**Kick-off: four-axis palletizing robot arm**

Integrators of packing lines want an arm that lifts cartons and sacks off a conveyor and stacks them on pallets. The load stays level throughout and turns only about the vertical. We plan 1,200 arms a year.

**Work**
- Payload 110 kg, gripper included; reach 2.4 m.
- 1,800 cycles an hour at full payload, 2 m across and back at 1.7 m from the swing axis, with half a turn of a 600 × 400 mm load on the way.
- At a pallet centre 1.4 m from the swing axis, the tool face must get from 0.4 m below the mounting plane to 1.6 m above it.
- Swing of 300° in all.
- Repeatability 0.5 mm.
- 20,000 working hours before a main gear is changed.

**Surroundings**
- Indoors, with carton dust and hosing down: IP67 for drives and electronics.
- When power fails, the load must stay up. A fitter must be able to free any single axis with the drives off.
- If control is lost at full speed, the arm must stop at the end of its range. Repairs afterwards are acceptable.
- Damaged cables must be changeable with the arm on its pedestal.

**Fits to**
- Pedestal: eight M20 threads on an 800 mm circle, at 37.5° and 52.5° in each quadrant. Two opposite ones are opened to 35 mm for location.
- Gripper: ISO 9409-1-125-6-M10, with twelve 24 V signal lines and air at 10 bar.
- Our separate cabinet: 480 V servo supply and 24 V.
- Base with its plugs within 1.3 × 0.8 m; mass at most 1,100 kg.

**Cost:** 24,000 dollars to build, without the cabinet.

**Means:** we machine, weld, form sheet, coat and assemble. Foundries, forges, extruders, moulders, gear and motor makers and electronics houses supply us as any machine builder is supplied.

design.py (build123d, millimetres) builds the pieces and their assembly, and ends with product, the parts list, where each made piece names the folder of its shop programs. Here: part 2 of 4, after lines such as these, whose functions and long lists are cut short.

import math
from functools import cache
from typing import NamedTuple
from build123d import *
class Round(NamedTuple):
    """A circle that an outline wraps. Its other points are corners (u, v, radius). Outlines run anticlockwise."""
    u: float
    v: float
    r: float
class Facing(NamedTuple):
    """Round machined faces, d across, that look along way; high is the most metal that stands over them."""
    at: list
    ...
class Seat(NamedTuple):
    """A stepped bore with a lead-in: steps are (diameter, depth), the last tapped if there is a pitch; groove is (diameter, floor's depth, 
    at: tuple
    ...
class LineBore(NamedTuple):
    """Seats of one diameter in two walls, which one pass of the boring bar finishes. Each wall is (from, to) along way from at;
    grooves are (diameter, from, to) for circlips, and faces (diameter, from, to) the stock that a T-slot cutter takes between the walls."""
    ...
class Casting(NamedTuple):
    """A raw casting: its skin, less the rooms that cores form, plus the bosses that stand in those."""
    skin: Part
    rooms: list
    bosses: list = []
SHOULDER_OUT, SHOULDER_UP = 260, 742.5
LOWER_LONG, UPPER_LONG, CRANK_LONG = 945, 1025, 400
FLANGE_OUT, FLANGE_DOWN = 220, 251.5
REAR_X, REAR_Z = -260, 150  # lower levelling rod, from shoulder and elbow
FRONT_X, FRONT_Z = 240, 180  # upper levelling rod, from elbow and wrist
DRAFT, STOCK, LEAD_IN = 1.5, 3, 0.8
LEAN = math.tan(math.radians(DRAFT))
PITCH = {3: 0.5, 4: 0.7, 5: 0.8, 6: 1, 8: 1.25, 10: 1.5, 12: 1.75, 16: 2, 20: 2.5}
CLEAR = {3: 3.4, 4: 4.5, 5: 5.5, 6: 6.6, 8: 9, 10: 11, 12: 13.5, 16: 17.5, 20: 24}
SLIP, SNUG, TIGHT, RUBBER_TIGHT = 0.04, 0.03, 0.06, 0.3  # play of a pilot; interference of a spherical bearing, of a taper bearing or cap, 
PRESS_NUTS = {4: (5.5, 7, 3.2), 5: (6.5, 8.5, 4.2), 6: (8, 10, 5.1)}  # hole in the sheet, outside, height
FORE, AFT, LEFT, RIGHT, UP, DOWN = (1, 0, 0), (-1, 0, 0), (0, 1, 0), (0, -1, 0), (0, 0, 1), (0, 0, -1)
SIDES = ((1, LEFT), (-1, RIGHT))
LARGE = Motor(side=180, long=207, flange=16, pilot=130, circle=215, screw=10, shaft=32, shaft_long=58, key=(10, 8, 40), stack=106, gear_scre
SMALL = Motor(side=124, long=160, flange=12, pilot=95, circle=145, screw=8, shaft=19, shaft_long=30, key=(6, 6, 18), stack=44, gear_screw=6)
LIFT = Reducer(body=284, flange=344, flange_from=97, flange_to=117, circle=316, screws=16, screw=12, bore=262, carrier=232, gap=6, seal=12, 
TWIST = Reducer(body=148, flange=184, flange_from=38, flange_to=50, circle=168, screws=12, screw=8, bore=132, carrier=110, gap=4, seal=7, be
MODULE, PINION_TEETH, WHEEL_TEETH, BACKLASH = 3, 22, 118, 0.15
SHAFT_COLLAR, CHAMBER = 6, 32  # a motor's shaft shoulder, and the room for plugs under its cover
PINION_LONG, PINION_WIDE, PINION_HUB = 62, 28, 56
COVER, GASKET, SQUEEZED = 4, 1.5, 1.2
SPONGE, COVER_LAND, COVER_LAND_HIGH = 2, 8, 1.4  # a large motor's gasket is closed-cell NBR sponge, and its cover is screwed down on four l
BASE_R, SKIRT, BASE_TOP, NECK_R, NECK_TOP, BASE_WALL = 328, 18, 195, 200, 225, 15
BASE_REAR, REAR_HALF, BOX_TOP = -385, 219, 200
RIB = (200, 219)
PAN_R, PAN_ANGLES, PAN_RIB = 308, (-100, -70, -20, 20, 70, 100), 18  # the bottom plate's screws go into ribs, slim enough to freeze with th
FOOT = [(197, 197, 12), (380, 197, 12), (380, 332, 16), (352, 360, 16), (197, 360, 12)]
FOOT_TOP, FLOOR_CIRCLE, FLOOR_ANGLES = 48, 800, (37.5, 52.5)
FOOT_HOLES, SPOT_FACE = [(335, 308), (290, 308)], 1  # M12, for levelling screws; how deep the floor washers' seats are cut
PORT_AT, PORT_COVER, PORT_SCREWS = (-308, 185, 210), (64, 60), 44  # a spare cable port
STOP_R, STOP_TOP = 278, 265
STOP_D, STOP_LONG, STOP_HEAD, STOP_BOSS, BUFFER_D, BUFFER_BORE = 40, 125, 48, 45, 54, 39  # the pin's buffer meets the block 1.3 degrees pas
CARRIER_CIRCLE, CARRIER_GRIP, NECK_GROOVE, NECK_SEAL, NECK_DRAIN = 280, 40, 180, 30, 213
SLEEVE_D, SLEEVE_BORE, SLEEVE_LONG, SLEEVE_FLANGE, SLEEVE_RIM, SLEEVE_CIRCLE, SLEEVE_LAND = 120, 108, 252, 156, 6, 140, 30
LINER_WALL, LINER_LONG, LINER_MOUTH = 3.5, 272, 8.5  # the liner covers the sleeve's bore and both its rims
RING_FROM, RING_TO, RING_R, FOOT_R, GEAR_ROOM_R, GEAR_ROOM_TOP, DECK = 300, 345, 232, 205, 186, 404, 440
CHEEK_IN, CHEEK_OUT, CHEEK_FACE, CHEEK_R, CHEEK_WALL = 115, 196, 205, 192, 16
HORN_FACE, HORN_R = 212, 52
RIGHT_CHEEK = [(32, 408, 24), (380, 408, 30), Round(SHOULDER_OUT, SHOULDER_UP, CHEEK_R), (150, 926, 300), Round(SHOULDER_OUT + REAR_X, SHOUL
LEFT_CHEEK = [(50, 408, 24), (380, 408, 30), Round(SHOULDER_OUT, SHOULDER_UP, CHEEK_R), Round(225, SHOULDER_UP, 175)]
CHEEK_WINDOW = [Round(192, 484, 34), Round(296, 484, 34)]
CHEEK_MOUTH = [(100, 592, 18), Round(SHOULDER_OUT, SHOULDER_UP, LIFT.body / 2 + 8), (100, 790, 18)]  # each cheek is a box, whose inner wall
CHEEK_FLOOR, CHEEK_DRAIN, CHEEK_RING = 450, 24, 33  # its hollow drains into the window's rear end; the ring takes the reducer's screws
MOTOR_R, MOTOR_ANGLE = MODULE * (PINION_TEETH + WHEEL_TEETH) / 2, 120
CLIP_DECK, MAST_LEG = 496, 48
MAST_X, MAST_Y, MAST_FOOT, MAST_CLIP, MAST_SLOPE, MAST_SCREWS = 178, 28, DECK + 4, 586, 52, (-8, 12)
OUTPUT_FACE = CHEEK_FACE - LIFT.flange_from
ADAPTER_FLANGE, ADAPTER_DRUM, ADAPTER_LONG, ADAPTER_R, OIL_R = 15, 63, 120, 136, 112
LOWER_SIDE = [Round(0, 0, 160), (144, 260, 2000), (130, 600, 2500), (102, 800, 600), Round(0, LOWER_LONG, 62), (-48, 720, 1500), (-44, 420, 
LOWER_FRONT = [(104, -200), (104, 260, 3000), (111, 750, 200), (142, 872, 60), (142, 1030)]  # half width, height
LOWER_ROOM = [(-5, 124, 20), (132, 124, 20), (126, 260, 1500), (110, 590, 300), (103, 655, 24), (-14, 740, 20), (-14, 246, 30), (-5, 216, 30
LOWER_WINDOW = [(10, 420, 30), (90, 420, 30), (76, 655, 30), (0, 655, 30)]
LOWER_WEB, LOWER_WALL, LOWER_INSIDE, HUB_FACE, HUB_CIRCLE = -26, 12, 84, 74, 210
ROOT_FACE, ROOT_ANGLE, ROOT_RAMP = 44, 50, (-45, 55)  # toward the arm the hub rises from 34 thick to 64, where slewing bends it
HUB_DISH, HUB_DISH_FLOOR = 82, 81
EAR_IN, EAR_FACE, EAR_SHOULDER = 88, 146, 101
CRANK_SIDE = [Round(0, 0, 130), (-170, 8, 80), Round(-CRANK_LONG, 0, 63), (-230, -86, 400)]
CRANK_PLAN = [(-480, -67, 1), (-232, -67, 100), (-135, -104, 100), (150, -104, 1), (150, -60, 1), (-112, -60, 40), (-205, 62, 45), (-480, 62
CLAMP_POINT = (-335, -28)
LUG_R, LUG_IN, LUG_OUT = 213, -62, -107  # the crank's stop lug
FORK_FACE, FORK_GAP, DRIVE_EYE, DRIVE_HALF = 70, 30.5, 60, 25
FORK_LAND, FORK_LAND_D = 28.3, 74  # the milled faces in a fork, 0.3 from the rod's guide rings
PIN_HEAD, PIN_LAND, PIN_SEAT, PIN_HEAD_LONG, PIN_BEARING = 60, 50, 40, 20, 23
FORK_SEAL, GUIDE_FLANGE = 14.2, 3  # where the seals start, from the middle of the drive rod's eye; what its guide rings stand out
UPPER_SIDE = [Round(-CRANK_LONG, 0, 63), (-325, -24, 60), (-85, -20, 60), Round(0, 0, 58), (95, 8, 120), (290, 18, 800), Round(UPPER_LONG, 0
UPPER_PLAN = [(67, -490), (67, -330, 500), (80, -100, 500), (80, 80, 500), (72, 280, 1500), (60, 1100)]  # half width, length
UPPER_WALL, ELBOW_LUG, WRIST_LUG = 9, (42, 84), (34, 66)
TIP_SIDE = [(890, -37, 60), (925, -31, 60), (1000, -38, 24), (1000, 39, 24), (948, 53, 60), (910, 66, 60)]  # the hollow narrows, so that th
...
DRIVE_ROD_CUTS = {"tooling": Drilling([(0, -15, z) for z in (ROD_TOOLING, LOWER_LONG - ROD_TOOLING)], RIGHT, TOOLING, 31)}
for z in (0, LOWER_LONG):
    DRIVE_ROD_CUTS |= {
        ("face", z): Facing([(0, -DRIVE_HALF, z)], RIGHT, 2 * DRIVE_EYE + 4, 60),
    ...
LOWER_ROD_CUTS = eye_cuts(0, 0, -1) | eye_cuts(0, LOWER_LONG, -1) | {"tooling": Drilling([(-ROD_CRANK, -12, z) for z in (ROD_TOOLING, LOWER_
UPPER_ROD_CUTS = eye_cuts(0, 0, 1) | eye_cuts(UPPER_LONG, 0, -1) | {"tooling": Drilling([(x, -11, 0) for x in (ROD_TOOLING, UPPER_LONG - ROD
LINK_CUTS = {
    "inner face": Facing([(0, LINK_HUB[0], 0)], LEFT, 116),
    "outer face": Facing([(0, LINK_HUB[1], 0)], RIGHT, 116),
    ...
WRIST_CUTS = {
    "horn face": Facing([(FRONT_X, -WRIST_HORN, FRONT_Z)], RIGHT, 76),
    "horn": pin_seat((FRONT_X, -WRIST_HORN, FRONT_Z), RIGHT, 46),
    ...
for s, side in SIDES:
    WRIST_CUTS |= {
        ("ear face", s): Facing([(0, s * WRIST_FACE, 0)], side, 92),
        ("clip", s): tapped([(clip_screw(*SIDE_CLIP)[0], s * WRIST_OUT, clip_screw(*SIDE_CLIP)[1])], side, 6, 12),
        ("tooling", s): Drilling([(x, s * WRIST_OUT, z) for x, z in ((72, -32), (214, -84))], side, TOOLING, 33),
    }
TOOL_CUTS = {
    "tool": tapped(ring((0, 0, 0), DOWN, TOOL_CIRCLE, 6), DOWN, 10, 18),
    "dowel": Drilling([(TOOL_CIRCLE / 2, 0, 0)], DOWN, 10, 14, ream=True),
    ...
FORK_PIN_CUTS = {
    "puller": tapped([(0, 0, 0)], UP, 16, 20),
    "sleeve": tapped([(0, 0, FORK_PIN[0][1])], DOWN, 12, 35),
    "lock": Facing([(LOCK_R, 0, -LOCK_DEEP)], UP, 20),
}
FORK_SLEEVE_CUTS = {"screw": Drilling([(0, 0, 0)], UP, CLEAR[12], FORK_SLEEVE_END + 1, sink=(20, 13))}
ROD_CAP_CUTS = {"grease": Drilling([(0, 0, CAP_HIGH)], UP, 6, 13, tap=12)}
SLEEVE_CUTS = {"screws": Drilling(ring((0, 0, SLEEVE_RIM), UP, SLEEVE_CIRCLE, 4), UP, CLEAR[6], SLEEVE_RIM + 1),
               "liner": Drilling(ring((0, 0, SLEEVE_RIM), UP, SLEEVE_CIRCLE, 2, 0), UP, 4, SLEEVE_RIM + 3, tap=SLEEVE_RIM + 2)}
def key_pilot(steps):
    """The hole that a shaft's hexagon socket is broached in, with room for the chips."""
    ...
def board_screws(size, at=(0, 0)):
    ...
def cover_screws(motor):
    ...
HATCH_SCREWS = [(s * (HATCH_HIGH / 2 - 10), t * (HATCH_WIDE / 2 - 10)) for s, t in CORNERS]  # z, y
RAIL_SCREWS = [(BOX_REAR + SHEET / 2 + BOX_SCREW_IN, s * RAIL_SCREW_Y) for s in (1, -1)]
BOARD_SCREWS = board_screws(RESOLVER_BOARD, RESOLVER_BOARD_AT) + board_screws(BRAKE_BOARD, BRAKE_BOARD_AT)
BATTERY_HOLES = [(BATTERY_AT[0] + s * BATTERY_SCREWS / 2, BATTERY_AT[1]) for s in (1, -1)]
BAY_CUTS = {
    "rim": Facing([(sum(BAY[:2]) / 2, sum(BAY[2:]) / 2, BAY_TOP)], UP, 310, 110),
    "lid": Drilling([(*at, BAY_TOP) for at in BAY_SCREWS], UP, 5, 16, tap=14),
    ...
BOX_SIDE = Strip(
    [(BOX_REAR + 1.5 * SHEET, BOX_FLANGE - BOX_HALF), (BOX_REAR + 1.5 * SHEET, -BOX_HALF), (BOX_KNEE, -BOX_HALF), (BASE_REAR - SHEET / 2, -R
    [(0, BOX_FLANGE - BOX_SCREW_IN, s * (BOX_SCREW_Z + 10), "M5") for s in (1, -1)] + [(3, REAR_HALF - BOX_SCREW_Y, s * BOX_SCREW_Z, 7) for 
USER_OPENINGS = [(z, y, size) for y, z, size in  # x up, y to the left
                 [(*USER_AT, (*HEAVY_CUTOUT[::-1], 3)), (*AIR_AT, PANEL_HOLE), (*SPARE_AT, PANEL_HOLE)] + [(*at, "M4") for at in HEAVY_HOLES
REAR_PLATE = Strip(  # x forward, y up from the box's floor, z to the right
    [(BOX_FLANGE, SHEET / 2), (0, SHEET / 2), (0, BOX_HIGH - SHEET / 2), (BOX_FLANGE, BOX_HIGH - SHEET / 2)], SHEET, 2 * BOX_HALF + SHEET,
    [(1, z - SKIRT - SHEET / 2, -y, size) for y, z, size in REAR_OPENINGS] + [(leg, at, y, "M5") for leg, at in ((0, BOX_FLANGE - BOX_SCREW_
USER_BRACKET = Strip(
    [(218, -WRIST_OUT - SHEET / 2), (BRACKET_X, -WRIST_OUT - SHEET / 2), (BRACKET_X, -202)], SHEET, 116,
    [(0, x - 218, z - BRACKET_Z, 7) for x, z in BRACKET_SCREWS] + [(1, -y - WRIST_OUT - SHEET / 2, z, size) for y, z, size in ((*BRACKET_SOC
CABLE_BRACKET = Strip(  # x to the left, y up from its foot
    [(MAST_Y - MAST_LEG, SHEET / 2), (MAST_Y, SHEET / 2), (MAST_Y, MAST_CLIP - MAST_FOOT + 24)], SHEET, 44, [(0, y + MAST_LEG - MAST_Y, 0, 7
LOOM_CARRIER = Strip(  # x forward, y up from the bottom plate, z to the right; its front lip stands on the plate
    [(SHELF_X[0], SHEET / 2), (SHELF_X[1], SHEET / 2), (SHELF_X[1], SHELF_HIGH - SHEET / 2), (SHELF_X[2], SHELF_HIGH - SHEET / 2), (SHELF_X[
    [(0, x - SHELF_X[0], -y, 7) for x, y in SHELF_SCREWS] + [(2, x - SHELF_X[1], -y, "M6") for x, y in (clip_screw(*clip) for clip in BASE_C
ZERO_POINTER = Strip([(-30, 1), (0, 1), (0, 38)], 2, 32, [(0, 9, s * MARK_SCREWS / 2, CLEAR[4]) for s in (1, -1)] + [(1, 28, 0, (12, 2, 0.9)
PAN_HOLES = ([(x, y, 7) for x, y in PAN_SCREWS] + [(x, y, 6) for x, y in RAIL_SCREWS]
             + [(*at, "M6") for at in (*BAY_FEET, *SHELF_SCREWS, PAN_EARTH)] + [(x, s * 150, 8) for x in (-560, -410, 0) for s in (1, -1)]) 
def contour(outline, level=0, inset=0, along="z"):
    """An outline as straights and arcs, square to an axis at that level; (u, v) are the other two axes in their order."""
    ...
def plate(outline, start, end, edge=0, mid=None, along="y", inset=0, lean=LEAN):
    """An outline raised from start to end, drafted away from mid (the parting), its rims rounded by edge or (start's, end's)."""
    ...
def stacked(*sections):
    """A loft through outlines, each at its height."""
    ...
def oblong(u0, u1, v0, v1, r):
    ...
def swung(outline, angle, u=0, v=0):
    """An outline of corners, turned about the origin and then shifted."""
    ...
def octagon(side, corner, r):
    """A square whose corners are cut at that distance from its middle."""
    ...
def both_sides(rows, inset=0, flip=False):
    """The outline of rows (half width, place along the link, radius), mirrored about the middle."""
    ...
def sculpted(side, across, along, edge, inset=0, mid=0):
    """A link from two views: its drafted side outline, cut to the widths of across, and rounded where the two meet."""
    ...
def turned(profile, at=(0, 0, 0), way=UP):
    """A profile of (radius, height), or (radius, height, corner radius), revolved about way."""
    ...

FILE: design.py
def section(profile):
    face = Face(Wire.make_polygon([(r, 0, z) for r, z, *_ in profile]))
    for r, z, corner in [p for p in profile if len(p) == 3]:
        face = face.fillet_2d(corner, [face.vertices().sort_by_distance((r, 0, z))[0]])
    return face


def toward(at, way, across=None):
    """A place whose z is way; its x is forward, up or to the left unless given."""
    return Plane(origin=at, x_dir=across or (FORE if not way[0] else LEFT if way[2] else UP), z_dir=way).location


def blend(part, addition, r):
    """Adds a body to the part that is being built, with a cast fillet along the seam."""
    before = part.part
    add(addition)
    fillet(new_edges(before, addition, combined=part.part), r)


def core_pin(x, z, d, start, end, mid):
    return plate([Round(x, z, d / 2)], start, end, mid=mid)


def stop_block(stop, deep, start, end):
    """The iron under a stop's dampers."""
    half = stop.pad.long / 2 + SEAT_RIM
    return plate(swung(oblong(-deep, 0, -half, half, 4), stop.angle, stop.x, stop.z), start, end, 2, lean=0)


def cheek_arc(inner, outer, short=0):
    """An outline that runs round the shoulder's axis, from a buffer's seat under the x axis."""
    seat = BUFFER.thick + STOP_GAP + short
    return [(math.sqrt(outer ** 2 - seat ** 2), -seat, 3), (math.sqrt(inner ** 2 - seat ** 2), -seat, 3), (*polar(1.05 * inner, -39), 0.8 * inner), (*polar(inner, -56), 3), (*polar(min(outer, CHEEK_R - 2), -56), 3), (*polar(1.02 * outer, -33), 0.6 * outer)]


def cutter(cut):
    """What a facing, seat or drilling takes away, about the z axis."""
    if isinstance(cut, Facing):
        return turned([(cut.inner / 2, 0), (cut.d / 2, 0), (cut.d / 2, cut.high), (cut.inner / 2, cut.high)])
    if isinstance(cut, LineBore):
        r, low, high = cut.d / 2, min(cut.walls)[0], max(cut.walls)[1]
        bore = turned([(0, low), (r + LEAD_IN, low), (r, low + LEAD_IN), (r, high - LEAD_IN), (r + LEAD_IN, high), (0, high)])
        return bore + [rod(*span) for span in cut.grooves + cut.faces]
    if isinstance(cut, Seat):
        steps, mouth = list(cut.steps), cut.steps[0][0] / 2
        if cut.pitch:
            d, depth = steps.pop()
            steps += [(d, depth - 4 * cut.pitch), (d - cut.pitch, depth)]
        if cut.groove:
            d, depth, wide = cut.groove
            steps = [(2 * mouth, depth - wide), (d, depth)] + steps
        profile, top = [(0, 0), (mouth + LEAD_IN, 0)], LEAD_IN
    else:
        drill = cut.d - (cut.pitch or PITCH[cut.d]) if cut.tap else cut.d
        steps = [cut.sink] * bool(cut.sink) + [(cut.d, cut.tap)] * bool(cut.tap) + [(drill, cut.depth)]
        profile, top = [(0, 0)], 0
    for d, depth in steps:
        profile += [(d / 2, -top), (d / 2, -depth)]
        top = depth
    return turned((profile + [(0, -top - getattr(cut, "point", 0))])[::-1])


def machine(cuts):
    """Takes the cuts from the part that is being built."""
    tools = [(cutter(cut), cut) for cut in cuts.values()]
    add([toward(at, cut.way) * tool for tool, cut in tools for at in ([cut.at] if isinstance(cut, (Seat, LineBore)) else cut.at)], mode=Mode.SUBTRACT)


def pour(casting):
    """Starts the part that is being built from a raw casting."""
    add(casting.skin)
    add(casting.rooms, mode=Mode.SUBTRACT)
    if casting.bosses:
        add(casting.bosses)


# Castings
def port_outline():
    return oblong(-PORT_COVER[0] / 2, PORT_COVER[0] / 2, -PORT_COVER[1] / 2, PORT_COVER[1] / 2, 5)


@cache
def base_casting():
    drum = turned([(0, SKIRT), (BASE_R + 4, SKIRT), (BASE_R - 1, BASE_TOP, 10), (NECK_R + 1, BASE_TOP, 8), (NECK_R, NECK_TOP + STOCK), (0, NECK_TOP + STOCK)])
    tunnel = stacked((oblong(BASE_REAR, -232, -REAR_HALF - 2, REAR_HALF + 2, 12), SKIRT), (oblong(BASE_REAR, -236, 2 - REAR_HALF, REAR_HALF - 2, 12), BOX_TOP))
    foot = plate(FOOT, SKIRT, FOOT_TOP + SPOT_FACE, (0, 5), along="z")
    rib = lambda *rows: stacked(*((oblong(215 + z * LEAN, out, RIB[0] + z * LEAN - 2, RIB[1] - z * LEAN + 2, 6), z) for out, z in rows))
    diagonal = Plane((0, 0, 0), z_dir=(1, -1, 0))
    rear_rib, side_rib, front_rib = rib((354, 26), (345, 165), (318, BASE_TOP - 3)), rib((354, 26), (352, 54), (312, 172), (292, BASE_TOP - 3)), rib((374, 26), (372, 62), (316, BASE_TOP - 3))
    alcove = plate([(-208, 208, 4), (-208, 296, 2), (-221, 262, 90), (-262, 221, 90), (-296, 208, 2)], 30, BASE_TOP - 5, along="z", inset=-3)
    left = [alcove, foot, side_rib.mirror(diagonal), foot.mirror(Plane.YZ), rear_rib.mirror(diagonal).mirror(Plane.YZ), front_rib]
    sole = plate([Round(0, 0, 34)], SKIRT, -STOCK, along="z")
    seat = plate(oblong(262, 314, -22, 22, 6), BASE_TOP - 2, BASE_TOP + 10, along="z")  # for extra stops, every 15 degrees
    stop = plate(oblong(-326, -236, -40, 40, 8), BASE_TOP - 12, STOP_TOP + STOCK, along="z")
    with BuildPart() as skin:
        add([drum, tunnel, stop, plate(swung(port_outline(), 0, *PORT_AT[:2]), BASE_TOP - 10, PORT_AT[2], along="z", inset=-1), *left, *(body.mirror(Plane.XZ) for body in left)])
        add([Pos(x, y) * sole for x, y in FLOOR_BOLTS] + [Rot(0, 0, angle) * seat for angle in range(-135, 136, 15)])
    with BuildPart() as room:
        under = NECK_TOP - CARRIER_GRIP
        add(turned([(0, -40), (BASE_R - 13, -40), (BASE_R - 11, SKIRT), (BASE_R - 16, BASE_TOP - BASE_WALL, 10), (190, BASE_TOP - BASE_WALL), (184, under + 2), (160, under + 2, 4), (156, under - STOCK), (124, under - STOCK),
                    (120, under + 2, 4), (65, under + 2), (65, NECK_TOP + STOCK), (63, NECK_TOP + 60), (0, NECK_TOP + 60)]))
        add(plate(oblong(BASE_REAR + 32, -215, -REAR_HALF + 22, REAR_HALF - 22, 14), -40, BASE_TOP - BASE_WALL - 1, (0, 8), SKIRT, "z"))
        add(plate(oblong(-140, 140, -40, 165, 20), BASE_REAR - 60, -300, along="x", lean=0))
    bosses = [plate([Round(*polar(r, angle), PAN_RIB / 2) for r in (PAN_R, PAN_R + PAN_RIB / 2)], SKIRT, BASE_TOP - 8, along="z", lean=0) for angle in PAN_ANGLES]
    bosses += [plate([(-205, 190, 4), (-205, 166, 4), (-60, 140, 60), (60, 140, 60), (205, 166, 4), (205, 190, 4)], x, x + 22, 3, along="x", lean=0) for x in (-326, -258)]  # under the stop block
    web = plate([(300, 50, 6), (322, 50, 6), (320, 188, 6), (186, 188, 6), (186, 160, 6)], -7, 7, 3, lean=0)
    return Casting(skin.part, [room.part], bosses + [Rot(0, 0, angle) * web for angle in (-120, -85, -45, 0, 45, 85, 120)])  # ribs


def make_base():
    with BuildPart() as base:
        pour(base_casting())
        machine(BASE_CUTS)
    return base.part

@cache
def frame_casting():
    horn = (SHOULDER_OUT + REAR_X, SHOULDER_UP + REAR_Z)
    rooms, bosses = [], []
    with BuildPart() as skin:
        add(turned([(0, RING_FROM - STOCK), (RING_R - 11, RING_FROM - STOCK), (RING_R - 10, RING_FROM + 1), (RING_R, RING_FROM + 2), (RING_R, RING_TO, 8), (FOOT_R, RING_TO + 4, 6), (FOOT_R, 410, 8), (156, 422, 10), (150, DECK - 1, 5), (0, DECK - 1)]))
        blend(skin, plate(swung(octagon(LARGE.side + 10, 124, 14), MOTOR_ANGLE, MOTOR_X, MOTOR_Y), RING_TO - 2, DECK + STOCK, (8, 0), along="z", lean=0), 3)
        add(plate([Round(0, 0, 80)], DECK - 10, DECK + STOCK, along="z"))
        add(plate([(110, RING_TO + 3, 10), (362, RING_TO + 3, 20), (384, DECK - 3, 12), (110, DECK - 3, 10)], -152, 152, 6, 0))  # beam under the cheeks
        add(plate([Round(STOP_R, 0, STOP_BOSS - 3)], RING_TO - STOCK, DECK, along="z", lean=0))
        add([plate([Round(*clip[:2], 11), Round(*clip_screw(*clip), 12)], DECK - 12, CLIP_DECK, (0, 3), along="z") for clip in FRAME_CLIPS.values()])  # seats of the cable clips
        add(plate(oblong(MAST_X - 26, MAST_X + 26, MAST_Y - MAST_LEG - 4, MAST_Y + 4, 6), DECK - 12, MAST_FOOT, (0, 2), along="z"))
        for (s, _), outline in zip(SIDES, (LEFT_CHEEK, RIGHT_CHEEK)):
            add(plate(outline, s * CHEEK_IN, s * CHEEK_OUT, (12, 24)))
            blend(skin, turned([(0, CHEEK_OUT - 30), (CHEEK_R - 4, CHEEK_OUT - 30), (CHEEK_R - 8, CHEEK_FACE - 5, 8), (CHEEK_R - 16, CHEEK_FACE + STOCK), (0, CHEEK_FACE + STOCK)], (SHOULDER_OUT, 0, SHOULDER_UP), (0, s, 0)), 14)
        add(plate(oblong(-18, 18, 306, 336, 4), -RING_R + 8, -RING_R - 4, along="x", lean=0))  # pad of the zero mark
        blend(skin, plate([Round(*horn, 45)], -CHEEK_OUT + 30, -HORN_FACE - STOCK), 10)
        add(plate([Round(446, 868, 42), Round(370, 800, 60)], CHEEK_IN + 14, CHEEK_IN + 44, 6))  # lifting lug
        add(plate(oblong(SHOULDER_OUT - 16, SHOULDER_OUT + 16, 922, ARM_MARK_AT[2], 3), CHEEK_IN + 14, CHEEK_IN + 44, 2))  # pad of the axis 2 zero mark, level with the horn for the mill's table
        add(plate(oblong(GAUGE_SEAT[0] - 13, GAUGE_SEAT[0] + 13, 915, GAUGE_SEAT[2], 3), -CHEEK_IN - 14, GAUGE_SEAT[1] - 12, 2, lean=0))
    for (s, side), outline in zip(SIDES, (LEFT_CHEEK, RIGHT_CHEEK)):
        with BuildPart() as pocket:
            add(plate(outline, s * (CHEEK_IN + CHEEK_WALL), s * (CHEEK_OUT - CHEEK_WALL), 5, inset=CHEEK_WALL))
            split(bisect_by=Plane.XY.offset(CHEEK_FLOOR))
            add(plate(oblong(144, 460, 390, 532, 48), s * CHEEK_OUT, s * (CHEEK_IN - 2)), mode=Mode.SUBTRACT)  # the window's wall, and the solid leg in front of it
            add(plate([Round(s * (CHEEK_IN + CHEEK_OUT) / 2, CHEEK_FLOOR + CHEEK_DRAIN / 2 + 2, CHEEK_DRAIN / 2)], 136, CHEEK_WINDOW[0].u, along="x", lean=0))
            add(plate(CHEEK_MOUTH, s * (CHEEK_IN - 1), s * (CHEEK_IN + CHEEK_WALL + 1)))
            add(plate([Round(SHOULDER_OUT, SHOULDER_UP, CHEEK_R - 8)], s * CHEEK_OUT, s * (CHEEK_FACE - CHEEK_RING)), mode=Mode.SUBTRACT)
            if s < 0:
                add(plate([Round(*horn, 42)], -CHEEK_OUT, -HORN_FACE + 60), mode=Mode.SUBTRACT)
                add(plate(oblong(92, 200, 486, 530, 6), -CHEEK_OUT, -CHEEK_IN), mode=Mode.SUBTRACT)  # ties both walls behind the stop that ends the rise of axis 3
            add(core_pin(SHOULDER_OUT, SHOULDER_UP, 278, s * (CHEEK_IN + 5), s * (CHEEK_FACE + 60), s * (CHEEK_IN + 5)))
        rooms += [pocket.part, plate(CHEEK_WINDOW, s * (CHEEK_IN - 1), s * (CHEEK_OUT + 40))]
    with BuildPart() as beam_room:
        add(plate(oblong(120, 352, RING_TO + 21, DECK - 21, 10), -136, 136, 6, lean=0))
        add(plate(oblong(206, 338, 372, 398, 8), -200, 200, mid=0))
        add([plate([Round(STOP_R, 0, STOP_BOSS)], RING_TO, DECK, along="z", lean=0), plate([Round(0, 0, FOOT_R - 3)], RING_TO, DECK, along="z", lean=0)], mode=Mode.SUBTRACT)
    with BuildPart() as gear_room:
        add(turned([(0, RING_FROM - 60), (GEAR_ROOM_R, RING_FROM - 60), (GEAR_ROOM_R, GEAR_ROOM_TOP, 5), (56, GEAR_ROOM_TOP), (56, DECK + 30), (0, DECK + 30)]))
        add(plate([Round(MOTOR_X, MOTOR_Y, 58)], 357, DECK + 30, (5, 0), along="z", lean=0))
    rooms += [gear_room.part, beam_room.part, core_pin(446, 868, 40, CHEEK_IN + 5, CHEEK_IN + 70, CHEEK_IN + 5)]
    rooms.append(plate([Round(STOP_R, 0, FRAME_CUTS["stop"].cored / 2)], RING_TO - 30, DECK + 30, along="z", lean=0))
    wall, inner = CHEEK_OUT - CHEEK_WALL + 2, CHEEK_IN + CHEEK_WALL / 2  # the stops grow from the cheeks' walls, and the first stands on the beam as well
    down, ahead, lifted, half = FRAME_STOPS["axis 3 down"].angle - 90, FRAME_STOPS["axis 2 forward"], FRAME_STOPS["axis 3 up"], BUFFER.long / 2 + SEAT_RIM
    flank = TOE_Y - BUFFER.wide / 2 - SEAT_RIM
    with BuildPart() as pillar:  # it braces the left cheek, and runs out on the beam in fillets
        add(plate([(252, DECK - 8, 0.5), (378, DECK - 15, 4), *swung([(0, -half, 4), (0, half, 4)], ahead.angle, ahead.x, ahead.z), (284, 500, 40), (284, DECK, PILLAR_FOOT)], flank - PILLAR_FOOT, inner, lean=0))
        add(plate(oblong(-flank, flank, DECK, SHOULDER_UP, PILLAR_FOOT), 240, 420, along="x", lean=0), mode=Mode.SUBTRACT)
    bosses += [pillar.part, stop_block(FRAME_STOPS["axis 2 back"], 36, -wall, -72),
               stop_block(lifted, 48, -inner, -62),
               plate(swung(cheek_arc(LIFT.body / 2 - 3, LUG_R + 7), down, SHOULDER_OUT, SHOULDER_UP), -OUTPUT_FACE - 3, -62, 2, lean=0),
               plate(swung(cheek_arc(LIFT.body / 2 + 5, CHEEK_R - 5, 2), down, SHOULDER_OUT, SHOULDER_UP), -wall + 10, -OUTPUT_FACE + 6, lean=0)]
    return Casting(skin.part, rooms, bosses)


def make_frame():
    with BuildPart() as frame:
        pour(frame_casting())
        machine(FRAME_CUTS)
    return frame.part


@cache
def motor_adapter_casting():
    with BuildPart() as skin:
        add(turned([(0, -5 - STOCK), (ADAPTER_R - 2, -5 - STOCK), (ADAPTER_R - 1, -STOCK, 3), (LIFT.flange / 2, -STOCK), (LIFT.flange / 2 - 0.6, ADAPTER_FLANGE + 1, 2), (ADAPTER_R + 1.5, ADAPTER_FLANGE + 1, 5), (ADAPTER_R, ADAPTER_DRUM, 6), (0, ADAPTER_DRUM)]))
        blend(skin, plate(octagon(LARGE.side + 4, 121, 10), ADAPTER_DRUM - 5, ADAPTER_LONG + STOCK, along="z"), 4)
    room = turned([(0, -50), (122, -50), (124, -STOCK), (123, ADAPTER_DRUM - 15, 5), (78, ADAPTER_DRUM - 15, 8), (76, ADAPTER_LONG - 16, 5), (61, ADAPTER_LONG - 16), (59, ADAPTER_LONG + 45), (0, ADAPTER_LONG + 45)])
    return Casting(skin.part, [room])


def make_motor_adapter():
    with BuildPart() as adapter:
        pour(motor_adapter_casting())
        machine(ADAPTER_CUTS)
    return adapter.part


@cache
def lower_arm_casting():
    with BuildPart() as skin:
        add(sculpted(LOWER_SIDE, both_sides(LOWER_FRONT), "x", 15))
        add(plate([Round(0, LOWER_LONG, 58)], -EAR_FACE - STOCK, EAR_FACE + STOCK, mid=0))
        blend(skin, tube(0, LIFT.carrier + 4, 96, OUTPUT_FACE + STOCK, way=LEFT), 6)
        add(turned([(0, LOWER_FRONT[0][0]), (76, LOWER_FRONT[0][0]), (77, OUTPUT_FACE + STOCK), (0, OUTPUT_FACE + STOCK)], way=LEFT), mode=Mode.SUBTRACT)
    with BuildPart() as room:
        add(plate(LOWER_ROOM, -LOWER_INSIDE, LOWER_INSIDE, 18, lean=0))
        add(plate([(30, 100, 2), (100, 100, 2), (100, 330, 1)], -40, 160, along="x", lean=0), mode=Mode.SUBTRACT)  # the left wall thickens toward the hub
    with BuildPart() as passage:  # for the crank's hub and the cables
        add(turned([(0, -130), (255, -130), (185, HUB_FACE), (0, HUB_FACE)], (-40, 0, -40), LEFT))
        ramp = [(-300, -140, 1), (300, -140, 1), (300, ROOT_FACE, 1), (ROOT_RAMP[1], ROOT_FACE, 120), (ROOT_RAMP[0], HUB_FACE - 0.5, 120), (-300, HUB_FACE - 0.5, 1)]
        add(Rot(0, -ROOT_ANGLE, 0) * plate(ramp, -320, 320, along="z", lean=0), mode=Mode.INTERSECT)
        fillet(passage.faces().filter_by(GeomType.CONE).edges().filter_by(lambda edge: edge.bounding_box().min.Y > 0), 16)
        add(turned([(0, 30), (HUB_DISH + 5, 30), (HUB_DISH, HUB_DISH_FLOOR, 6), (0, HUB_DISH_FLOOR)], way=LEFT))
    rooms = [
        room.part,
        passage.part,
        turned([(0, -131), (LUG_R + 14, -131), (LUG_R + 13, LUG_IN + 14, 70), (150, ROOT_FACE - 14, 12), (0, ROOT_FACE - 14)], way=LEFT),  # and its lug here
        plate([(-130, -60, 10), (ROOT_FACE - 2, -60, 10), (ROOT_FACE - 2, 30, 60), (-130, 165, 10)], 100, 200, along="x", lean=0),
        plate([(-110, 852, 42), (190, 628, 42), (190, 1080, 42), (-110, 1080, 42)], -EAR_IN, EAR_IN, 36, 0),  # fork; its floor closes the box
        plate(oblong(-78, 78, 225, 900, 22), -130, LOWER_WEB, (0, 8), along="x", lean=0),  # sunk back
        plate(oblong(-83, 83, 778, 902, 20), -131, LOWER_WEB - 2, (0, 8), along="x", lean=0),  # wider where the upper arm's tail dips in
        plate(oblong(-52, ROOT_FACE - 8, 100, 270, 22), -130, LOWER_WEB, (0, 8), along="x", lean=0),
        plate(oblong(-36, 36, 655, 880, 34), -60, 26, (0, 16), along="x", lean=0),  # cable notch
        plate(LOWER_WINDOW, -160, 160, mid=0, inset=-3),
        core_pin(0, LOWER_LONG, 76, -200, 200, 0),
    ]
    shut, opened, z, half = *LOWER_STOPS.values(), LOWER_CLAMPS[1][1], DAMPER.long / 2 + SEAT_RIM
    reach = BUFFER.long / 2 + SEAT_RIM
    seats = [plate(swung([(-62, -46, 3), (0, -half, 4), (0, half, 4), (-46, 46, 3)], shut.angle, shut.x, shut.z), 26, 68, 1, lean=0),
             plate(swung([(-8, -38, 2), (0, -half, 2), (0, half, 4), (-42, 44, 3)], opened.angle, opened.x, opened.z), 37, 86, lean=0)]
    bosses = [
        *seats, *(seat.mirror(Plane.XZ) for seat in seats),
        plate(oblong(-90, 34, z - 30, z + 30, 8), -20, CLAMP_PAD, (0, 3), along="x", lean=0),
        plate(oblong(-5, 5, 410, 654, 4.5), -20, LOWER_WEB - 12, (0, 3), along="x", lean=0),  # the rib along its back
        plate(oblong(-ARM_BACK[1], -20, BACK_LEVER - reach, BACK_LEVER + reach, 4), -111, -70, 2, lean=0),  # meets the rear buffer of axis 2
        plate([(128, 70, 4), *swung([(ARM_TOE[1], TOE_LEVER - reach - 22, 4), (ARM_TOE[1], TOE_LEVER + reach, 6)], ARM_TOE[0]), (192, 178, 40), (136, 236, 4), (134, 120, 4)], TOE_Y - 26, TOE_Y + 26, 3, lean=0),  # and this toe the front one
    ]
    return Casting(skin.part, rooms, bosses)


def make_lower_arm():
    with BuildPart() as arm:
        pour(lower_arm_casting())
        machine(LOWER_CUTS)
    return arm.part


def fork_rooms(s):
    """The slot in which the drive rod swings, upward (1) or downward (-1), with its two lands, and the pin's cored hole."""
    slot = [(-500, -110, 12), (-372, -110, 12), (-326, -12, 40), (-200, 50, 12), (-200, 120, 12), (-500, 120, 12)]
    with BuildPart() as room:
        add(plate([(x, s * z, r) for x, z, r in slot][::s], -FORK_GAP, FORK_GAP, 4, 0))
        add([tube(0, FORK_LAND_D, FORK_LAND - STOCK, FORK_FACE, (-CRANK_LONG, 0, 0), side) for _, side in SIDES], mode=Mode.SUBTRACT)
    return [room.part, core_pin(-CRANK_LONG, 0, 44, -120, 120, 0)]


def fork_boss():
    return plate([Round(-CRANK_LONG, 0, 51)], -FORK_FACE - STOCK, FORK_FACE + STOCK, mid=0)


@cache
def crank_casting():
    with BuildPart() as skin:
        add(sculpted(CRANK_SIDE, CRANK_PLAN, "z", 8))
        add([fork_boss(), plate([Round(-CRANK_LONG, 0, 48), Round(*CLAMP_POINT, 17)], -55, -FORK_FACE + 1.5, (0, 1))])
        add(plate([Round(-338, 0, 11)], -55, -78, (0, 5), along="z"))  # the knob under the fork
        add(turned([(75, 96), (118, 96), (117, OUTPUT_FACE + STOCK), (77, OUTPUT_FACE + STOCK)], way=RIGHT))
        nose, heel = swung([(0, 124, 3), (0, LUG_R, 4)], CRANK_NOSE[0]), swung([(CRANK_HEEL[1], -195, 4), (CRANK_HEEL[1], -108, 4)], CRANK_HEEL[0])
        add(plate([*nose, (-212, 54, 120), *heel, (-90, -60, 10)], LUG_IN, LUG_OUT, 2))  # the lug that meets the stops of axis 3
    pocket = plate([(-278, -48, 14), (-156, -50, 12), (-218, 44, 26), (-278, 44, 14)], -170, -4, (0, 8), along="z")
    return Casting(skin.part, fork_rooms(1) + [pocket])


def make_crank():
    with BuildPart() as crank:
        pour(crank_casting())
        machine(CRANK_CUTS)
    return crank.part


@cache
def upper_arm_casting():
    with BuildPart() as skin:
        add(sculpted(UPPER_SIDE, both_sides(UPPER_PLAN, flip=True), "z", 16))
        add(fork_boss())
        add(plate([Round(0, 0, 40)], -ELBOW_LUG[1] - STOCK, ELBOW_LUG[1] + STOCK, mid=0))
        add(plate([Round(UPPER_LONG, 0, 31)], -WRIST_LUG[1] - STOCK, WRIST_LUG[1] + STOCK, mid=0))
        add(plate(UPPER_PAD, -UPPER_PAD_FACE, UPPER_PAD_FACE, 3, 0))
        add([plate([Round(x, z, 7)], y, 1.2 * y, lean=-0.2) for key, cut in UPPER_CUTS.items() if key[0] == "clamp" for x, y, z in cut.at], mode=Mode.SUBTRACT)  # seats of the cable clamps' screws
    inside = [(-335, 18, 24), (-250, -23, 40), (-85, -20, 60), *UPPER_SIDE[4:6], *TIP_SIDE, *UPPER_SIDE[7:], (-335, 69, 24)]
    with BuildPart() as room:
        add(sculpted(inside, both_sides(UPPER_PLAN[:-1] + TIP_PLAN, UPPER_WALL, True), "z", 8, UPPER_WALL))
        for s in (1, -1):
            add(plate([Round(0, 0, 46)], s * 100, s * ELBOW_LUG[0], lean=0), mode=Mode.SUBTRACT)
            add(plate([Round(UPPER_LONG, 0, 44)], s * 100, s * WRIST_LUG[0], lean=0), mode=Mode.SUBTRACT)
            for (x, z), (face, _) in zip(UPPER_CLAMPS, UPPER_CLAMP_FACES):
                add(plate(oblong(x - 20, x + 20, z - 29, z + 29, 6), s * 100, s * face, lean=0), mode=Mode.SUBTRACT)
    rooms = [
        room.part,
        plate(oblong(-135, 140, -110, 60, SLOT_R + 4), -ELBOW_LUG[0], ELBOW_LUG[0], SLOT_R, 0),  # the cables cross both pivots on their lines
        plate([(x, z, SLOT_R + 4) for x, z in ((895, -100), (1120, -100), (1120, 100), (968, 100))], -WRIST_LUG[0], WRIST_LUG[0], SLOT_R, 0),
        *[plate([Round(*a, r + 2), Round(*b, r + 2)], -120, 120, mid=0) for a, b, r in UPPER_WINDOWS],
    ]
    return Casting(skin.part, rooms + fork_rooms(-1))


def make_upper_arm():
    with BuildPart() as arm:
        pour(upper_arm_casting())
        machine(UPPER_CUTS)
    return arm.part


@cache
def drive_rod_casting():
    neck = DRIVE_EYE + 22
    with BuildPart() as skin:
        add(plate([Round(0, 0, DRIVE_EYE - 3), (28, neck, 110), (28, LOWER_LONG - neck, 110), Round(0, LOWER_LONG, DRIVE_EYE - 3), (-28, LOWER_LONG - neck, 110), (-28, neck, 110)], -21, 21, 11, 0))
        for z in (0, LOWER_LONG):
            blend(skin, plate([Round(0, z, DRIVE_EYE)], -DRIVE_HALF - STOCK, DRIVE_HALF + STOCK, 4, 0), 2)
        for s in (1, -1):
            add(plate([Round(0, 120, 13), Round(0, LOWER_LONG - 120, 13)], s * 22, s * 15, (0, 4), lean=0.4), mode=Mode.SUBTRACT)
    return Casting(skin.part, [core_pin(0, z, 65, -60, 60, 0) for z in (0, LOWER_LONG)])


def make_drive_rod():
    with BuildPart() as rod:
        pour(drive_rod_casting())
        machine(DRIVE_ROD_CUTS)
    return rod.part


def rod_eye(x, z):
    return plate([Round(x, z, EYE_R)], -EYE_WIDE / 2 - STOCK, EYE_WIDE / 2 + STOCK, 5, 0)


def cranked(half, end, start):
    """The lower levelling rod's outline, half wide, with ends of that radius at start from the eyes."""
    top, back = LOWER_LONG - ROD_KNEE, -ROD_CRANK * start / ROD_KNEE
    return [Round(back, start, end), (half - ROD_CRANK, ROD_KNEE + half / 5, 250 - half), (half - ROD_CRANK, top - half / 5, 250 - half), Round(back, LOWER_LONG - start, end),
            (-half - ROD_CRANK, top + half / 5, 250 + half), (-half - ROD_CRANK, ROD_KNEE - half / 5, 250 + half)]


@cache
def lower_rod_casting():
    with BuildPart() as skin:
        add(plate(cranked(22, 32, 0), -18, 18, 8, 0))
        for z in (0, LOWER_LONG):
            blend(skin, rod_eye(0, z), 2.5)
        for s in (1, -1):
            add(plate(cranked(11, 16, 68), s * 19, s * 12, (0, 4), lean=0.4), mode=Mode.SUBTRACT)
    return Casting(skin.part, [core_pin(0, z, 45, -60, 60, 0) for z in (0, LOWER_LONG)])


def make_lower_rod():
    with BuildPart() as rod:
        pour(lower_rod_casting())
        machine(LOWER_ROD_CUTS)
    return rod.part


@cache
def upper_rod_casting():
    neck = EYE_R + 22
    with BuildPart() as skin:
        add(plate([Round(0, 0, EYE_R - 3), (neck, -21, 100), (UPPER_LONG - neck, -21, 100), Round(UPPER_LONG, 0, EYE_R - 3), (UPPER_LONG - neck, 21, 100), (neck, 21, 100)], -16, 16, 8, 0))
        blend(skin, rod_eye(0, 0), 2.5)
        blend(skin, rod_eye(UPPER_LONG, 0), 2.5)
        for s in (1, -1):
            add(plate([Round(90, 0, 10), Round(UPPER_LONG - 90, 0, 10)], s * 17, s * 11, (0, 3), lean=0.4), mode=Mode.SUBTRACT)
    return Casting(skin.part, [core_pin(x, 0, 45, -60, 60, 0) for x in (0, UPPER_LONG)])


def make_upper_rod():
    with BuildPart() as rod:
        pour(upper_rod_casting())
        machine(UPPER_ROD_CUTS)
    return rod.part


@cache
def triangle_casting():
    with BuildPart() as skin:
        add(plate([Round(0, 0, 30), Round(FRONT_X, FRONT_Z, 22), Round(REAR_X, REAR_Z, 26)], LINK_MID - 17, LINK_MID + 17, mid=LINK_MID))
        add(plate([(2, 9, 110), (204, 160, 16), (-208, 136, 16)], LINK_MID - 17, LINK_MID + 17, mid=LINK_MID, lean=-LEAN), mode=Mode.SUBTRACT)
        fillet([e for face in skin.faces().filter_by(Axis.Y) for e in face.edges()], 10)
        blend(skin, plate([Round(0, 0, 57)], LINK_HUB[1] - STOCK, LINK_HUB[0] + STOCK, 6, LINK_MID), 6)
        blend(skin, plate([Round(REAR_X, REAR_Z, 39)], -HORN_FACE - STOCK, LINK_IN + 4, 3, LINK_MID), 3.5)
        blend(skin, plate([Round(FRONT_X, FRONT_Z, 39)], -HORN_FACE - 4, LINK_IN + STOCK, (4, 3), LINK_MID), 3.5)
    return Casting(skin.part, [core_pin(0, 0, 60, LINK_MID - 110, LINK_MID + 90, LINK_MID)])


def make_triangle():
    with BuildPart() as link:
        pour(triangle_casting())
        machine(LINK_CUTS)
    return link.part


@cache
def wrist_housing_casting():
    with BuildPart() as skin:
        add(turned([(0, WRIST_UNDER - STOCK), (WRIST_R - 9, WRIST_UNDER - STOCK), (WRIST_R - 8, WRIST_UNDER + 12, 3), (WRIST_R, WRIST_UNDER + 16, 4), (WRIST_R, WRIST_DECK - 8, 8), (80, WRIST_DECK - 1), (77, WRIST_DECK + STOCK), (0, WRIST_DECK + STOCK)], (FLANGE_OUT, 0, 0)))
        add(plate(oblong(WRIST_BACK, 200, -140, -116, 4), -95, 95, lean=0))
        for (s, _), outline in zip(SIDES, (WRIST_LEFT, WRIST_RIGHT)):
            add(plate(outline, s * (WRIST_IN + 10), s * WRIST_OUT, (5, 9)))
            add(plate([Round(0, 0, 45)], s * WRIST_IN, s * (WRIST_FACE + STOCK), (3, 0)))
        add(plate([Round(FRONT_X, FRONT_Z, 36)], -WRIST_OUT + 10, -WRIST_HORN - STOCK))
        add(plate(oblong(FLANGE_OUT - 15, FLANGE_OUT + 15, WRIST_UNDER - STOCK, -125, 2), -WRIST_IN - 12, 3 - WRIST_OUT))  # seat of the calibration block
    room = turned([(0, WRIST_UNDER - 40), (61, WRIST_UNDER - 40), (61, WRIST_DECK - 13, 5), (43.5, WRIST_DECK - 13), (43.5, WRIST_DECK + 30), (0, WRIST_DECK + 30)], (FLANGE_OUT, 0, 0))
    return Casting(skin.part, [room, core_pin(0, 0, 58, -160, 160, 0)])


def make_wrist_housing():
    with BuildPart() as housing:
        pour(wrist_housing_casting())
        machine(WRIST_CUTS)
    return housing.part


def bay_outline(grown):
    return oblong(BAY[0] - grown, BAY[1] + grown, BAY[2] - grown, BAY[3] + grown, 8 + grown)

@cache
def board_housing_casting():
    guard = oblong(HATCH_Y - HATCH_WIDE / 2 + 13, HATCH_Y + HATCH_WIDE / 2 - 13, BOX_MID - HATCH_HIGH / 2 + 13, BOX_MID + HATCH_HIGH / 2 - 13, 14)
    with BuildPart() as skin:
        add(plate(bay_outline(BAY_WALL), SKIRT, BAY_TOP, (6, 0), BAY_TOP, "z"))
        add(plate(bay_outline(BAY_RIM), BAY_TOP - 12, BAY_TOP + STOCK, (2, 0), BAY_TOP, "z"))
        add(plate(guard, GUARD_END, BAY[0], along="x", lean=0))  # it keeps a hand at the buttons from the 480 V contacts
        add(plate([Round(*at, 14) for at in BAY_FEET], SKIRT, SKIRT + BAY_FOOT + SPOT_FACE, (0, 2), along="z", lean=0))
    rooms = [plate(bay_outline(0), SKIRT + BAY_WALL, BAY_TOP + 40, (3, 0), BAY_TOP, "z"), plate(guard, GUARD_END - 20, BUTTON_FACE, along="x", inset=BAY_WALL, lean=0)]
    posts = [(*at, 4.5, BAY_POSTS) for at in BOARD_SCREWS] + [(*at, 5.5, BAY_POSTS) for at in BATTERY_HOLES]
    panel = plate(oblong(BUTTONS[-1][1] - 17, BUTTONS[0][1] + 17, BOX_MID - 17, BOX_MID + 17, 8), BAY[0] - 1, BUTTON_FACE + BUTTON_WALL, along="x", lean=0)
    pads = [plate([Round(x, z, GLAND_PAD_R), *((x + s * GLAND_PAD_R, BAY_TOP + STOCK, 1) for s in (1, -1))], y - side[1] * GLAND_PAD_THICK, y, lean=0) for (x, y, z), side in BAY_GLANDS.values()]
    return Casting(skin.part, rooms, [panel, *pads, *(plate([Round(x, y, r)], SKIRT + 2, top, along="z") for x, y, r, top in posts)])


def make_board_housing():
    with BuildPart() as housing:
        pour(board_housing_casting())
        machine(BAY_CUTS)
    return housing.part


# Turned pieces
def shaft_profile(steps):
    """Half the section of a stepped shaft, each shoulder and end chamfered."""
    profile = [(0, steps[0][1])]
    for k, (d, start, end) in enumerate(steps):
        before, after = steps[k - 1][0] if k else 0, steps[k + 1][0] if k + 1 < len(steps) else 0
        profile += [(d / 2 - CHAMFER, start), (d / 2, start + CHAMFER)] if before < d - CHAMFER else [(d / 2, start)]
        profile += [(d / 2, end - CHAMFER), (d / 2 - CHAMFER, end)] if after < d - CHAMFER else [(d / 2, end)]
    return profile + [(0, steps[-1][2])]


def lathed(profile, cuts):
    with BuildPart() as piece:
        with BuildSketch(Plane.XZ):
            Polygon(*profile, align=None)
        revolve(axis=Axis.Z)
        machine(cuts)
    return piece.part


def stub_shaft(steps):
    (flats, deep), end = KEYS[steps[0][0]], steps[-1][2]
    with BuildPart() as shaft:
        add(lathed(shaft_profile(steps), {"pilot": key_pilot(steps)}))
        add(hexagon(flats, end - deep, end), mode=Mode.SUBTRACT)
    return shaft.part


def make_stop_pin():
    return turned(shaft_profile(STOP_PIN))


def make_rod_pin():
    return stub_shaft(ROD_PIN)


def make_elbow_shaft():
    return stub_shaft(ELBOW_SHAFT)


def make_triangle_shaft():
    return stub_shaft(LINK_SHAFT)


def make_wrist_shaft():
    return stub_shaft(WRIST_SHAFT)


def make_fork_pin():
    return lathed(shaft_profile(FORK_PIN), FORK_PIN_CUTS)


def fork_sleeve_profile():
    r, bore = (PIN_LAND - SLIP) / 2, PIN_SEAT / 2
    return [(0, -FORK_SLEEVE_END), (bore, -FORK_SLEEVE_END), (bore, 0.5 - FORK_SLEEVE_LONG), (bore + 0.5, -FORK_SLEEVE_LONG), (r - CHAMFER, -FORK_SLEEVE_LONG), (r, CHAMFER - FORK_SLEEVE_LONG), (r, -CHAMFER), (r - CHAMFER, 0), (0, 0)]


def make_fork_sleeve():
    return lathed(fork_sleeve_profile(), FORK_SLEEVE_CUTS)


def rod_cap_profile():
    r, deep = (62 + TIGHT) / 2, EYE_WIDE - EYE_SHOULDER - 20  # the spigot holds the bearing's outer ring
    return [(0, -3), (27, -3), (27, -deep), (r - CHAMFER, -deep), (r, CHAMFER - deep), (r, 0), (CAP_D / 2, 0), (CAP_D / 2, CAP_HIGH - 1.5), (CAP_D / 2 - 1.5, CAP_HIGH), (0, CAP_HIGH)]


def make_rod_cap():
    return lathed(rod_cap_profile(), ROD_CAP_CUTS)


def cable_sleeve_profile(ground=0.05):
    """Its end leads into the seal at 20 degrees, to DIN 3760; the seal's land is ground down by that much."""
    r, bore = (SLEEVE_D - 0.1) / 2, SLEEVE_BORE / 2
    land = [(r - ground, 7 - SLEEVE_LONG)] + [(r - ground, SLEEVE_LAND - SLEEVE_LONG), (r, SLEEVE_LAND - SLEEVE_LONG)] * bool(ground)
    return [(bore, 2 - SLEEVE_LONG), (bore + 1.5, -SLEEVE_LONG), (r - 2.6, -SLEEVE_LONG), *land, (r, 0), (SLEEVE_FLANGE / 2, 0), (SLEEVE_FLANGE / 2, SLEEVE_RIM - 1), (SLEEVE_FLANGE / 2 - 1, SLEEVE_RIM), (bore + 5, SLEEVE_RIM), (bore, SLEEVE_RIM - 5)]


def make_cable_sleeve():
    return lathed(cable_sleeve_profile(), SLEEVE_CUTS)


def tool_flange_profile():
    r, pilot, seat, top = TOOL_D / 2, TOOL_PILOT / 2, TWIST.carrier / 2, TOOL_THICK + TOOL_RIM
    return [(0, TOOL_RECESS), (pilot, TOOL_RECESS), (pilot, CHAMFER), (pilot + CHAMFER, 0), (r - CHAMFER, 0), (r, CHAMFER), (r, top - CHAMFER), (r - CHAMFER, top), (seat + 0.5, top), (seat, top - 0.5), (seat, TOOL_THICK), (0, TOOL_THICK)]


def make_tool_flange():
    return lathed(tool_flange_profile(), TOOL_CUTS)


def gear_face(teeth):
    """An involute spur gear, 20 degrees, with a tooth on the x axis."""
    pitch = MODULE * teeth / 2
    base, root, tip = pitch * math.cos(math.radians(20)), pitch - 1.25 * MODULE, pitch + MODULE
    unrolled = lambda r: math.degrees(math.sqrt((r / base) ** 2 - 1) - math.acos(base / r))
    start = max(base, root)
    flank = [(r, 90 / teeth - math.degrees(BACKLASH / 2 / pitch) + unrolled(pitch) - unrolled(r)) for r in (start + (tip - start) * k / 4 for k in range(5))]
    edges = []
    for middle in (360 * k / teeth for k in range(teeth)):
        rising, falling = [polar(r, middle - half) for r, half in flank], [polar(r, middle + half) for r, half in flank[::-1]]
        feet = [polar(root, middle + turn) for turn in (-flank[0][1], flank[0][1], 360 / teeth - flank[0][1])]
        edges += [Edge.make_spline([Vector(p) for p in rising]), Edge.make_line(rising[-1], falling[0]), Edge.make_spline([Vector(p) for p in falling]), Edge.make_line(*feet[1:])]
        if start > root:
            edges += [Edge.make_line(feet[0], rising[0]), Edge.make_line(falling[-1], feet[1])]
    return Face(Wire(edges))


def keyed_bore(motor, start, end):
    """Cuts a motor shaft's bore and its DIN 6885 keyway."""
    wide, high, _ = motor.key
    with Locations((0, 0, (start + end) / 2)):
        Cylinder(motor.shaft / 2, end - start, mode=Mode.SUBTRACT)
        Box(motor.shaft / 2 + high / 2 - 0.7, wide, end - start, align=(Align.MIN, Align.CENTER, Align.CENTER), mode=Mode.SUBTRACT)


def make_pinion():
    low = -SHAFT_COLLAR - PINION_LONG
    with BuildPart() as pinion:
        extrude(Pos(0, 0, low) * gear_face(PINION_TEETH), PINION_WIDE, dir=UP)
        with Locations((0, 0, low + PINION_LONG / 2)):
            Cylinder(PINION_HUB / 2, PINION_LONG)
        chamfer(pinion.edges().sort_by(Axis.Z)[-1], CHAMFER)
        keyed_bore(LARGE, low, -SHAFT_COLLAR)
        with Locations((0, 0, -SHAFT_COLLAR - 0.25)):
            Cone(LARGE.shaft / 2, LARGE.shaft / 2 + 0.5, 0.5, mode=Mode.SUBTRACT)
    return pinion.part


# Sheet pieces
def opening(size):
    if isinstance(size, tuple) and len(size) == 2:
        r, v = size[0] / 2, size[1] / 2
        u = math.sqrt(r * r - v * v)
        return Face(Wire([edge for s in (1, -1) for edge in (Edge.make_three_point_arc((s * u, -s * v), (s * r, 0), (s * u, s * v)), Edge.make_line((s * u, s * v), (-s * u, s * v)))]))
    if isinstance(size, tuple):
        return Face(contour(oblong(-size[0] / 2, size[0] / 2, -size[1] / 2, size[1] / 2, size[2])))
    return Face(Wire.make_circle((PRESS_NUTS[int(size[1:])][0] if isinstance(size, str) else size) / 2))


def hole_plane(strip, leg, along, z):
    """The plane in the middle of the sheet at a hole, its x along the leg."""
    start, end = Vector(strip.line[leg]), Vector(strip.line[leg + 1])
    way = (end - start).normalized()
    return Plane(origin=start + way * along + Vector(0, 0, z), x_dir=way, z_dir=way.cross(Vector(UP)))


def bent(strip):
    """Bent with an inside radius of one thickness."""
    with BuildPart() as sheet:
        with BuildLine() as middle:
            FilletPolyline(*strip.line, radius=1.5 * strip.thick)
        with BuildSketch(Plane(origin=strip.line[0], x_dir=UP, z_dir=Vector(strip.line[1]) - Vector(strip.line[0]))):
            Rectangle(strip.wide, strip.thick)
        sweep(path=middle.wire())
        add([Solid.extrude((plane := hole_plane(strip, *hole[:3])).offset(-strip.thick) * opening(hole[3]), plane.z_dir * 2 * strip.thick) for hole in strip.holes], mode=Mode.SUBTRACT)
        if strip.narrow:
            with Locations(*[(*corner, s * strip.wide / 2) for corner in (strip.line[1], strip.line[-2]) for s in (1, -1)]):
                Box(4 * BOX_FLANGE, 3 * strip.thick + 4, strip.wide - strip.narrow, mode=Mode.SUBTRACT)
    return sheet.part


def flat(outline, thick, holes, window=None):
    with BuildPart() as sheet:
        with BuildSketch():
            add(Face(contour(outline)))
            add([Pos(x, y) * opening(size) for x, y, size in holes] + ([Face(contour(window))] if window else []), mode=Mode.SUBTRACT)
        extrude(amount=thick)
    return sheet.part


def make_box_side():
    return bent(BOX_SIDE)


def make_rear_plate():
    return bent(REAR_PLATE)


def make_user_bracket():
    return bent(USER_BRACKET)


def make_cable_bracket():
    return bent(CABLE_BRACKET)


def make_loom_carrier():
    return bent(LOOM_CARRIER)


def make_zero_pointer():
    return bent(ZERO_POINTER)


def make_zero_mark():
    return flat(oblong(-22, 8, -16, 16, 2), LID, [(0, s * MARK_SCREWS / 2, CLEAR[4]) for s in (1, -1)] + [(-13, 0, (12, 2, 0.9))])


def box_plan(rear, front):
    right = [(rear, -BOX_HALF - 2, 4), (BOX_KNEE + 1, -BOX_HALF - 2, 8), (BASE_REAR, -REAR_HALF - 1, 8), *front]
    return right, [(x, -y, r) for x, y, r in reversed(right)]


def make_box_lid():
    right, left = box_plan(LID_REAR, [(-342, 20 - REAR_HALF, 8)])
    return flat(right + left, LID, [(x, y, 7) for x, y in LID_SCREWS] + [(x, y, 6) for x, y in RAIL_SCREWS])


def make_bottom_plate():
    right, left = box_plan(BOX_REAR, [(BASE_REAR + 2, -203, 6), (-256, -203, 20)])
    front = [Round(0, -1, BASE_R - 2), Round(0, 1, BASE_R - 2)]
    return flat(right + front + left, SHEET, PAN_HOLES)


def hatch_outline(inset=0):
    return oblong(inset - HATCH_HIGH / 2, HATCH_HIGH / 2 - inset, inset - HATCH_WIDE / 2, HATCH_WIDE / 2 - inset, 14)


def make_hatch():
    return flat(hatch_outline(), LID, [(*at, 6) for at in HATCH_SCREWS])


def make_hatch_gasket():
    return flat(hatch_outline(), GASKET, [(*at, 6) for at in HATCH_SCREWS], hatch_outline(18))


def motor_outline(motor, wall=0):
    return octagon(motor.side - 2 * wall, motor.circle / 2 - motor.screw - 1.5 - 2 * wall, 6)


def motor_lid(motor, thick, window=None, hole=CLEAR[5]):
    return flat(motor_outline(motor), thick, [(*at, hole) for at in cover_screws(motor)], window)


def make_motor_cover():
    return motor_lid(LARGE, COVER)


def make_motor_gasket():
    return motor_lid(LARGE, SPONGE, motor_outline(LARGE, 8), CLEAR[COVER_LAND])


def make_wrist_motor_cover():
    return motor_lid(SMALL, COVER)


def make_wrist_motor_gasket():
    return motor_lid(SMALL, GASKET, motor_outline(SMALL, 8))


def make_housing_lid():
    return flat(bay_outline(BAY_RIM), COVER, [(*at, CLEAR[5]) for at in BAY_SCREWS])


def make_housing_gasket():
    return flat(bay_outline(BAY_RIM), GASKET, [(*at, CLEAR[5]) for at in BAY_SCREWS], bay_outline(0))


def make_user_plate():
    return flat(oblong(SKIRT + 2, BOX_TOP - 2, USER_EDGE, BOX_HALF + SHEET / 2, 3), SHEET, USER_OPENINGS)


def make_port_cover():
    return flat(port_outline(), LID, [(s * PORT_SCREWS / 2, 0, CLEAR[4]) for s in (1, -1)])


def make_clamp_plate():
    long, wide = CLAMP_PLATE
    return flat(oblong(-long / 2, long / 2, CLAMP_PLATE_Y - wide / 2, CLAMP_PLATE_Y + wide / 2, 7), SHEET, [(0, s * CLAMP_SCREWS / 2, CLEAR[6]) for s in (1, -1)])


def make_calibration_block():
    with BuildPart() as block:
        Box(GAUGE_WIDE, GAUGE_THICK, GAUGE_LONG, align=(Align.CENTER, Align.CENTER, Align.MIN))
        Hole(CLEAR[6] / 2)
    return block.part


# Moulded pieces
def stop_pad(pad):
    with BuildPart() as damper:
        add(plate(oblong(-pad.wide / 2, pad.wide / 2, -pad.long / 2, pad.long / 2, 5), 0, pad.thick, (0, 2), along="z"))
        add(plate([Round(0, PEG_AT, PEG_D / 2)], 0, -PEG_LONG, along="z", lean=0.05))
        add(turned([(0, 0), (4.8, 0), (4.9, SPACER + 1), (9.3, SPACER + 1), (9.3 + 0.02 * pad.thick, pad.thick), (0, pad.thick)]), mode=Mode.SUBTRACT)
    return damper.part


def make_damper():
    return stop_pad(DAMPER)


def make_shoulder_buffer():
    return stop_pad(BUFFER)


def make_stop_buffer():
    """A rubber sleeve, stretched over the stop pin."""
    return turned([(BUFFER_BORE / 2, 0), (BUFFER_D / 2, 0), (BUFFER_D / 2 - 1.2, STOP_LONG - 2, 2), (BUFFER_BORE / 2, STOP_LONG - 2)])


def cable_liner_profile():
    """z = 0 lies on the sleeve's flange. The tube narrows downward by its draft, and ends in a round rim."""
    top, flange = SLEEVE_BORE / 2 - 0.4, SLEEVE_FLANGE / 2 + 2
    end = top - LINER_LONG * math.tan(math.radians(0.6))
    return [(end - LINER_WALL, -LINER_LONG, 1.5), (end, -LINER_LONG, 1.5), (top, 0, LINER_MOUTH - LINER_WALL), (flange, 0), (flange - 0.1, LINER_WALL), (top - LINER_WALL, LINER_WALL, LINER_MOUTH)]


def make_cable_liner():
    with BuildPart() as liner:
        add(turned(cable_liner_profile()))
        for name, d in (("screws", 12), ("liner", CLEAR[4])):
            with Locations(*[(x, y, LINER_WALL) for x, y, _ in SLEEVE_CUTS[name].at]):
                Hole(d / 2, LINER_WALL)
    return liner.part


def make_thrust_washer():
    thick = EYE_GAP - PLASTIC_PLAY
    return turned([(20 + PLASTIC_PLAY / 2, 0), (THRUST_D / 2, 0), (THRUST_D / 2 - 0.1, thick), (20 + PLASTIC_PLAY, thick)])


def make_guide_ring():
    """Its spigot is pressed into the drive rod's eye, and the fork keeps it there; its bore runs on the pin."""
    bore, spigot, deep = (PIN_LAND + PLASTIC_PLAY) / 2, (80 + PLASTIC_TIGHT) / 2, DRIVE_HALF - FORK_SEAL - 8.2
    return turned([(bore, 0), (spigot - 3, 0), (spigot - 3, -deep), (spigot - 0.5, -deep), (spigot, 0.5 - deep), (spigot, 0), (spigot + 8, 0), (spigot + 8, GUIDE_FLANGE), (bore, GUIDE_FLANGE)])


# Boards
def board(size):
    return flat(oblong(-size[0] / 2, size[0] / 2, -size[1] / 2, size[1] / 2, 2), BOARD_THICK, [(*at, 3.2) for at in board_screws(size)])


def make_resolver_board():
    return board(RESOLVER_BOARD)


def make_brake_release_board():
    return board(BRAKE_BOARD)


# Bought: servo motors. z = 0 is the flange's face, and the shaft points to -z
def tube(inner, outer, start, end, at=(0, 0, 0), way=UP):
    return turned([(inner / 2, start), (outer / 2, start), (outer / 2, end), (inner / 2, end)], at, way)


def rod(d, start, end, x=0, y=0):
    return Solid.make_cylinder(d / 2, end - start, Plane((x, y, start)))


def motor_stack(motor):
    """Each inner part as (inside, outside, from, to). The large motor's brake lies round its rear bearing."""
    journal, core, start = motor.shaft + 8, motor.side * (0.93 if motor is LARGE else 0.8), motor.flange + 4
    end = start + motor.stack
    hub, brake = (2 * journal + 12, end + 4) if motor is LARGE else (journal + 1, end + 20)
    seal = journal + (12 if motor is LARGE else 10)  # it lies in the pilot and keeps the gear's oil out
    return {"seal": (journal, seal, -4, 1), "front": (journal, 2 * journal, 2, 14), "stator": (core * 0.6, core, start, end), "rear": (journal, 2 * journal, end + 4, end + 16),
            "brake": (hub, core * (0.95 if motor is LARGE else 0.8), brake, motor.long - CHAMBER - 20), "resolver": (journal + 1, journal + 26, motor.long - CHAMBER - 18, motor.long - CHAMBER - 4)}


def cover_seat(motor):
    return motor.long + (COVER_LAND_HIGH if motor is LARGE else SQUEEZED)
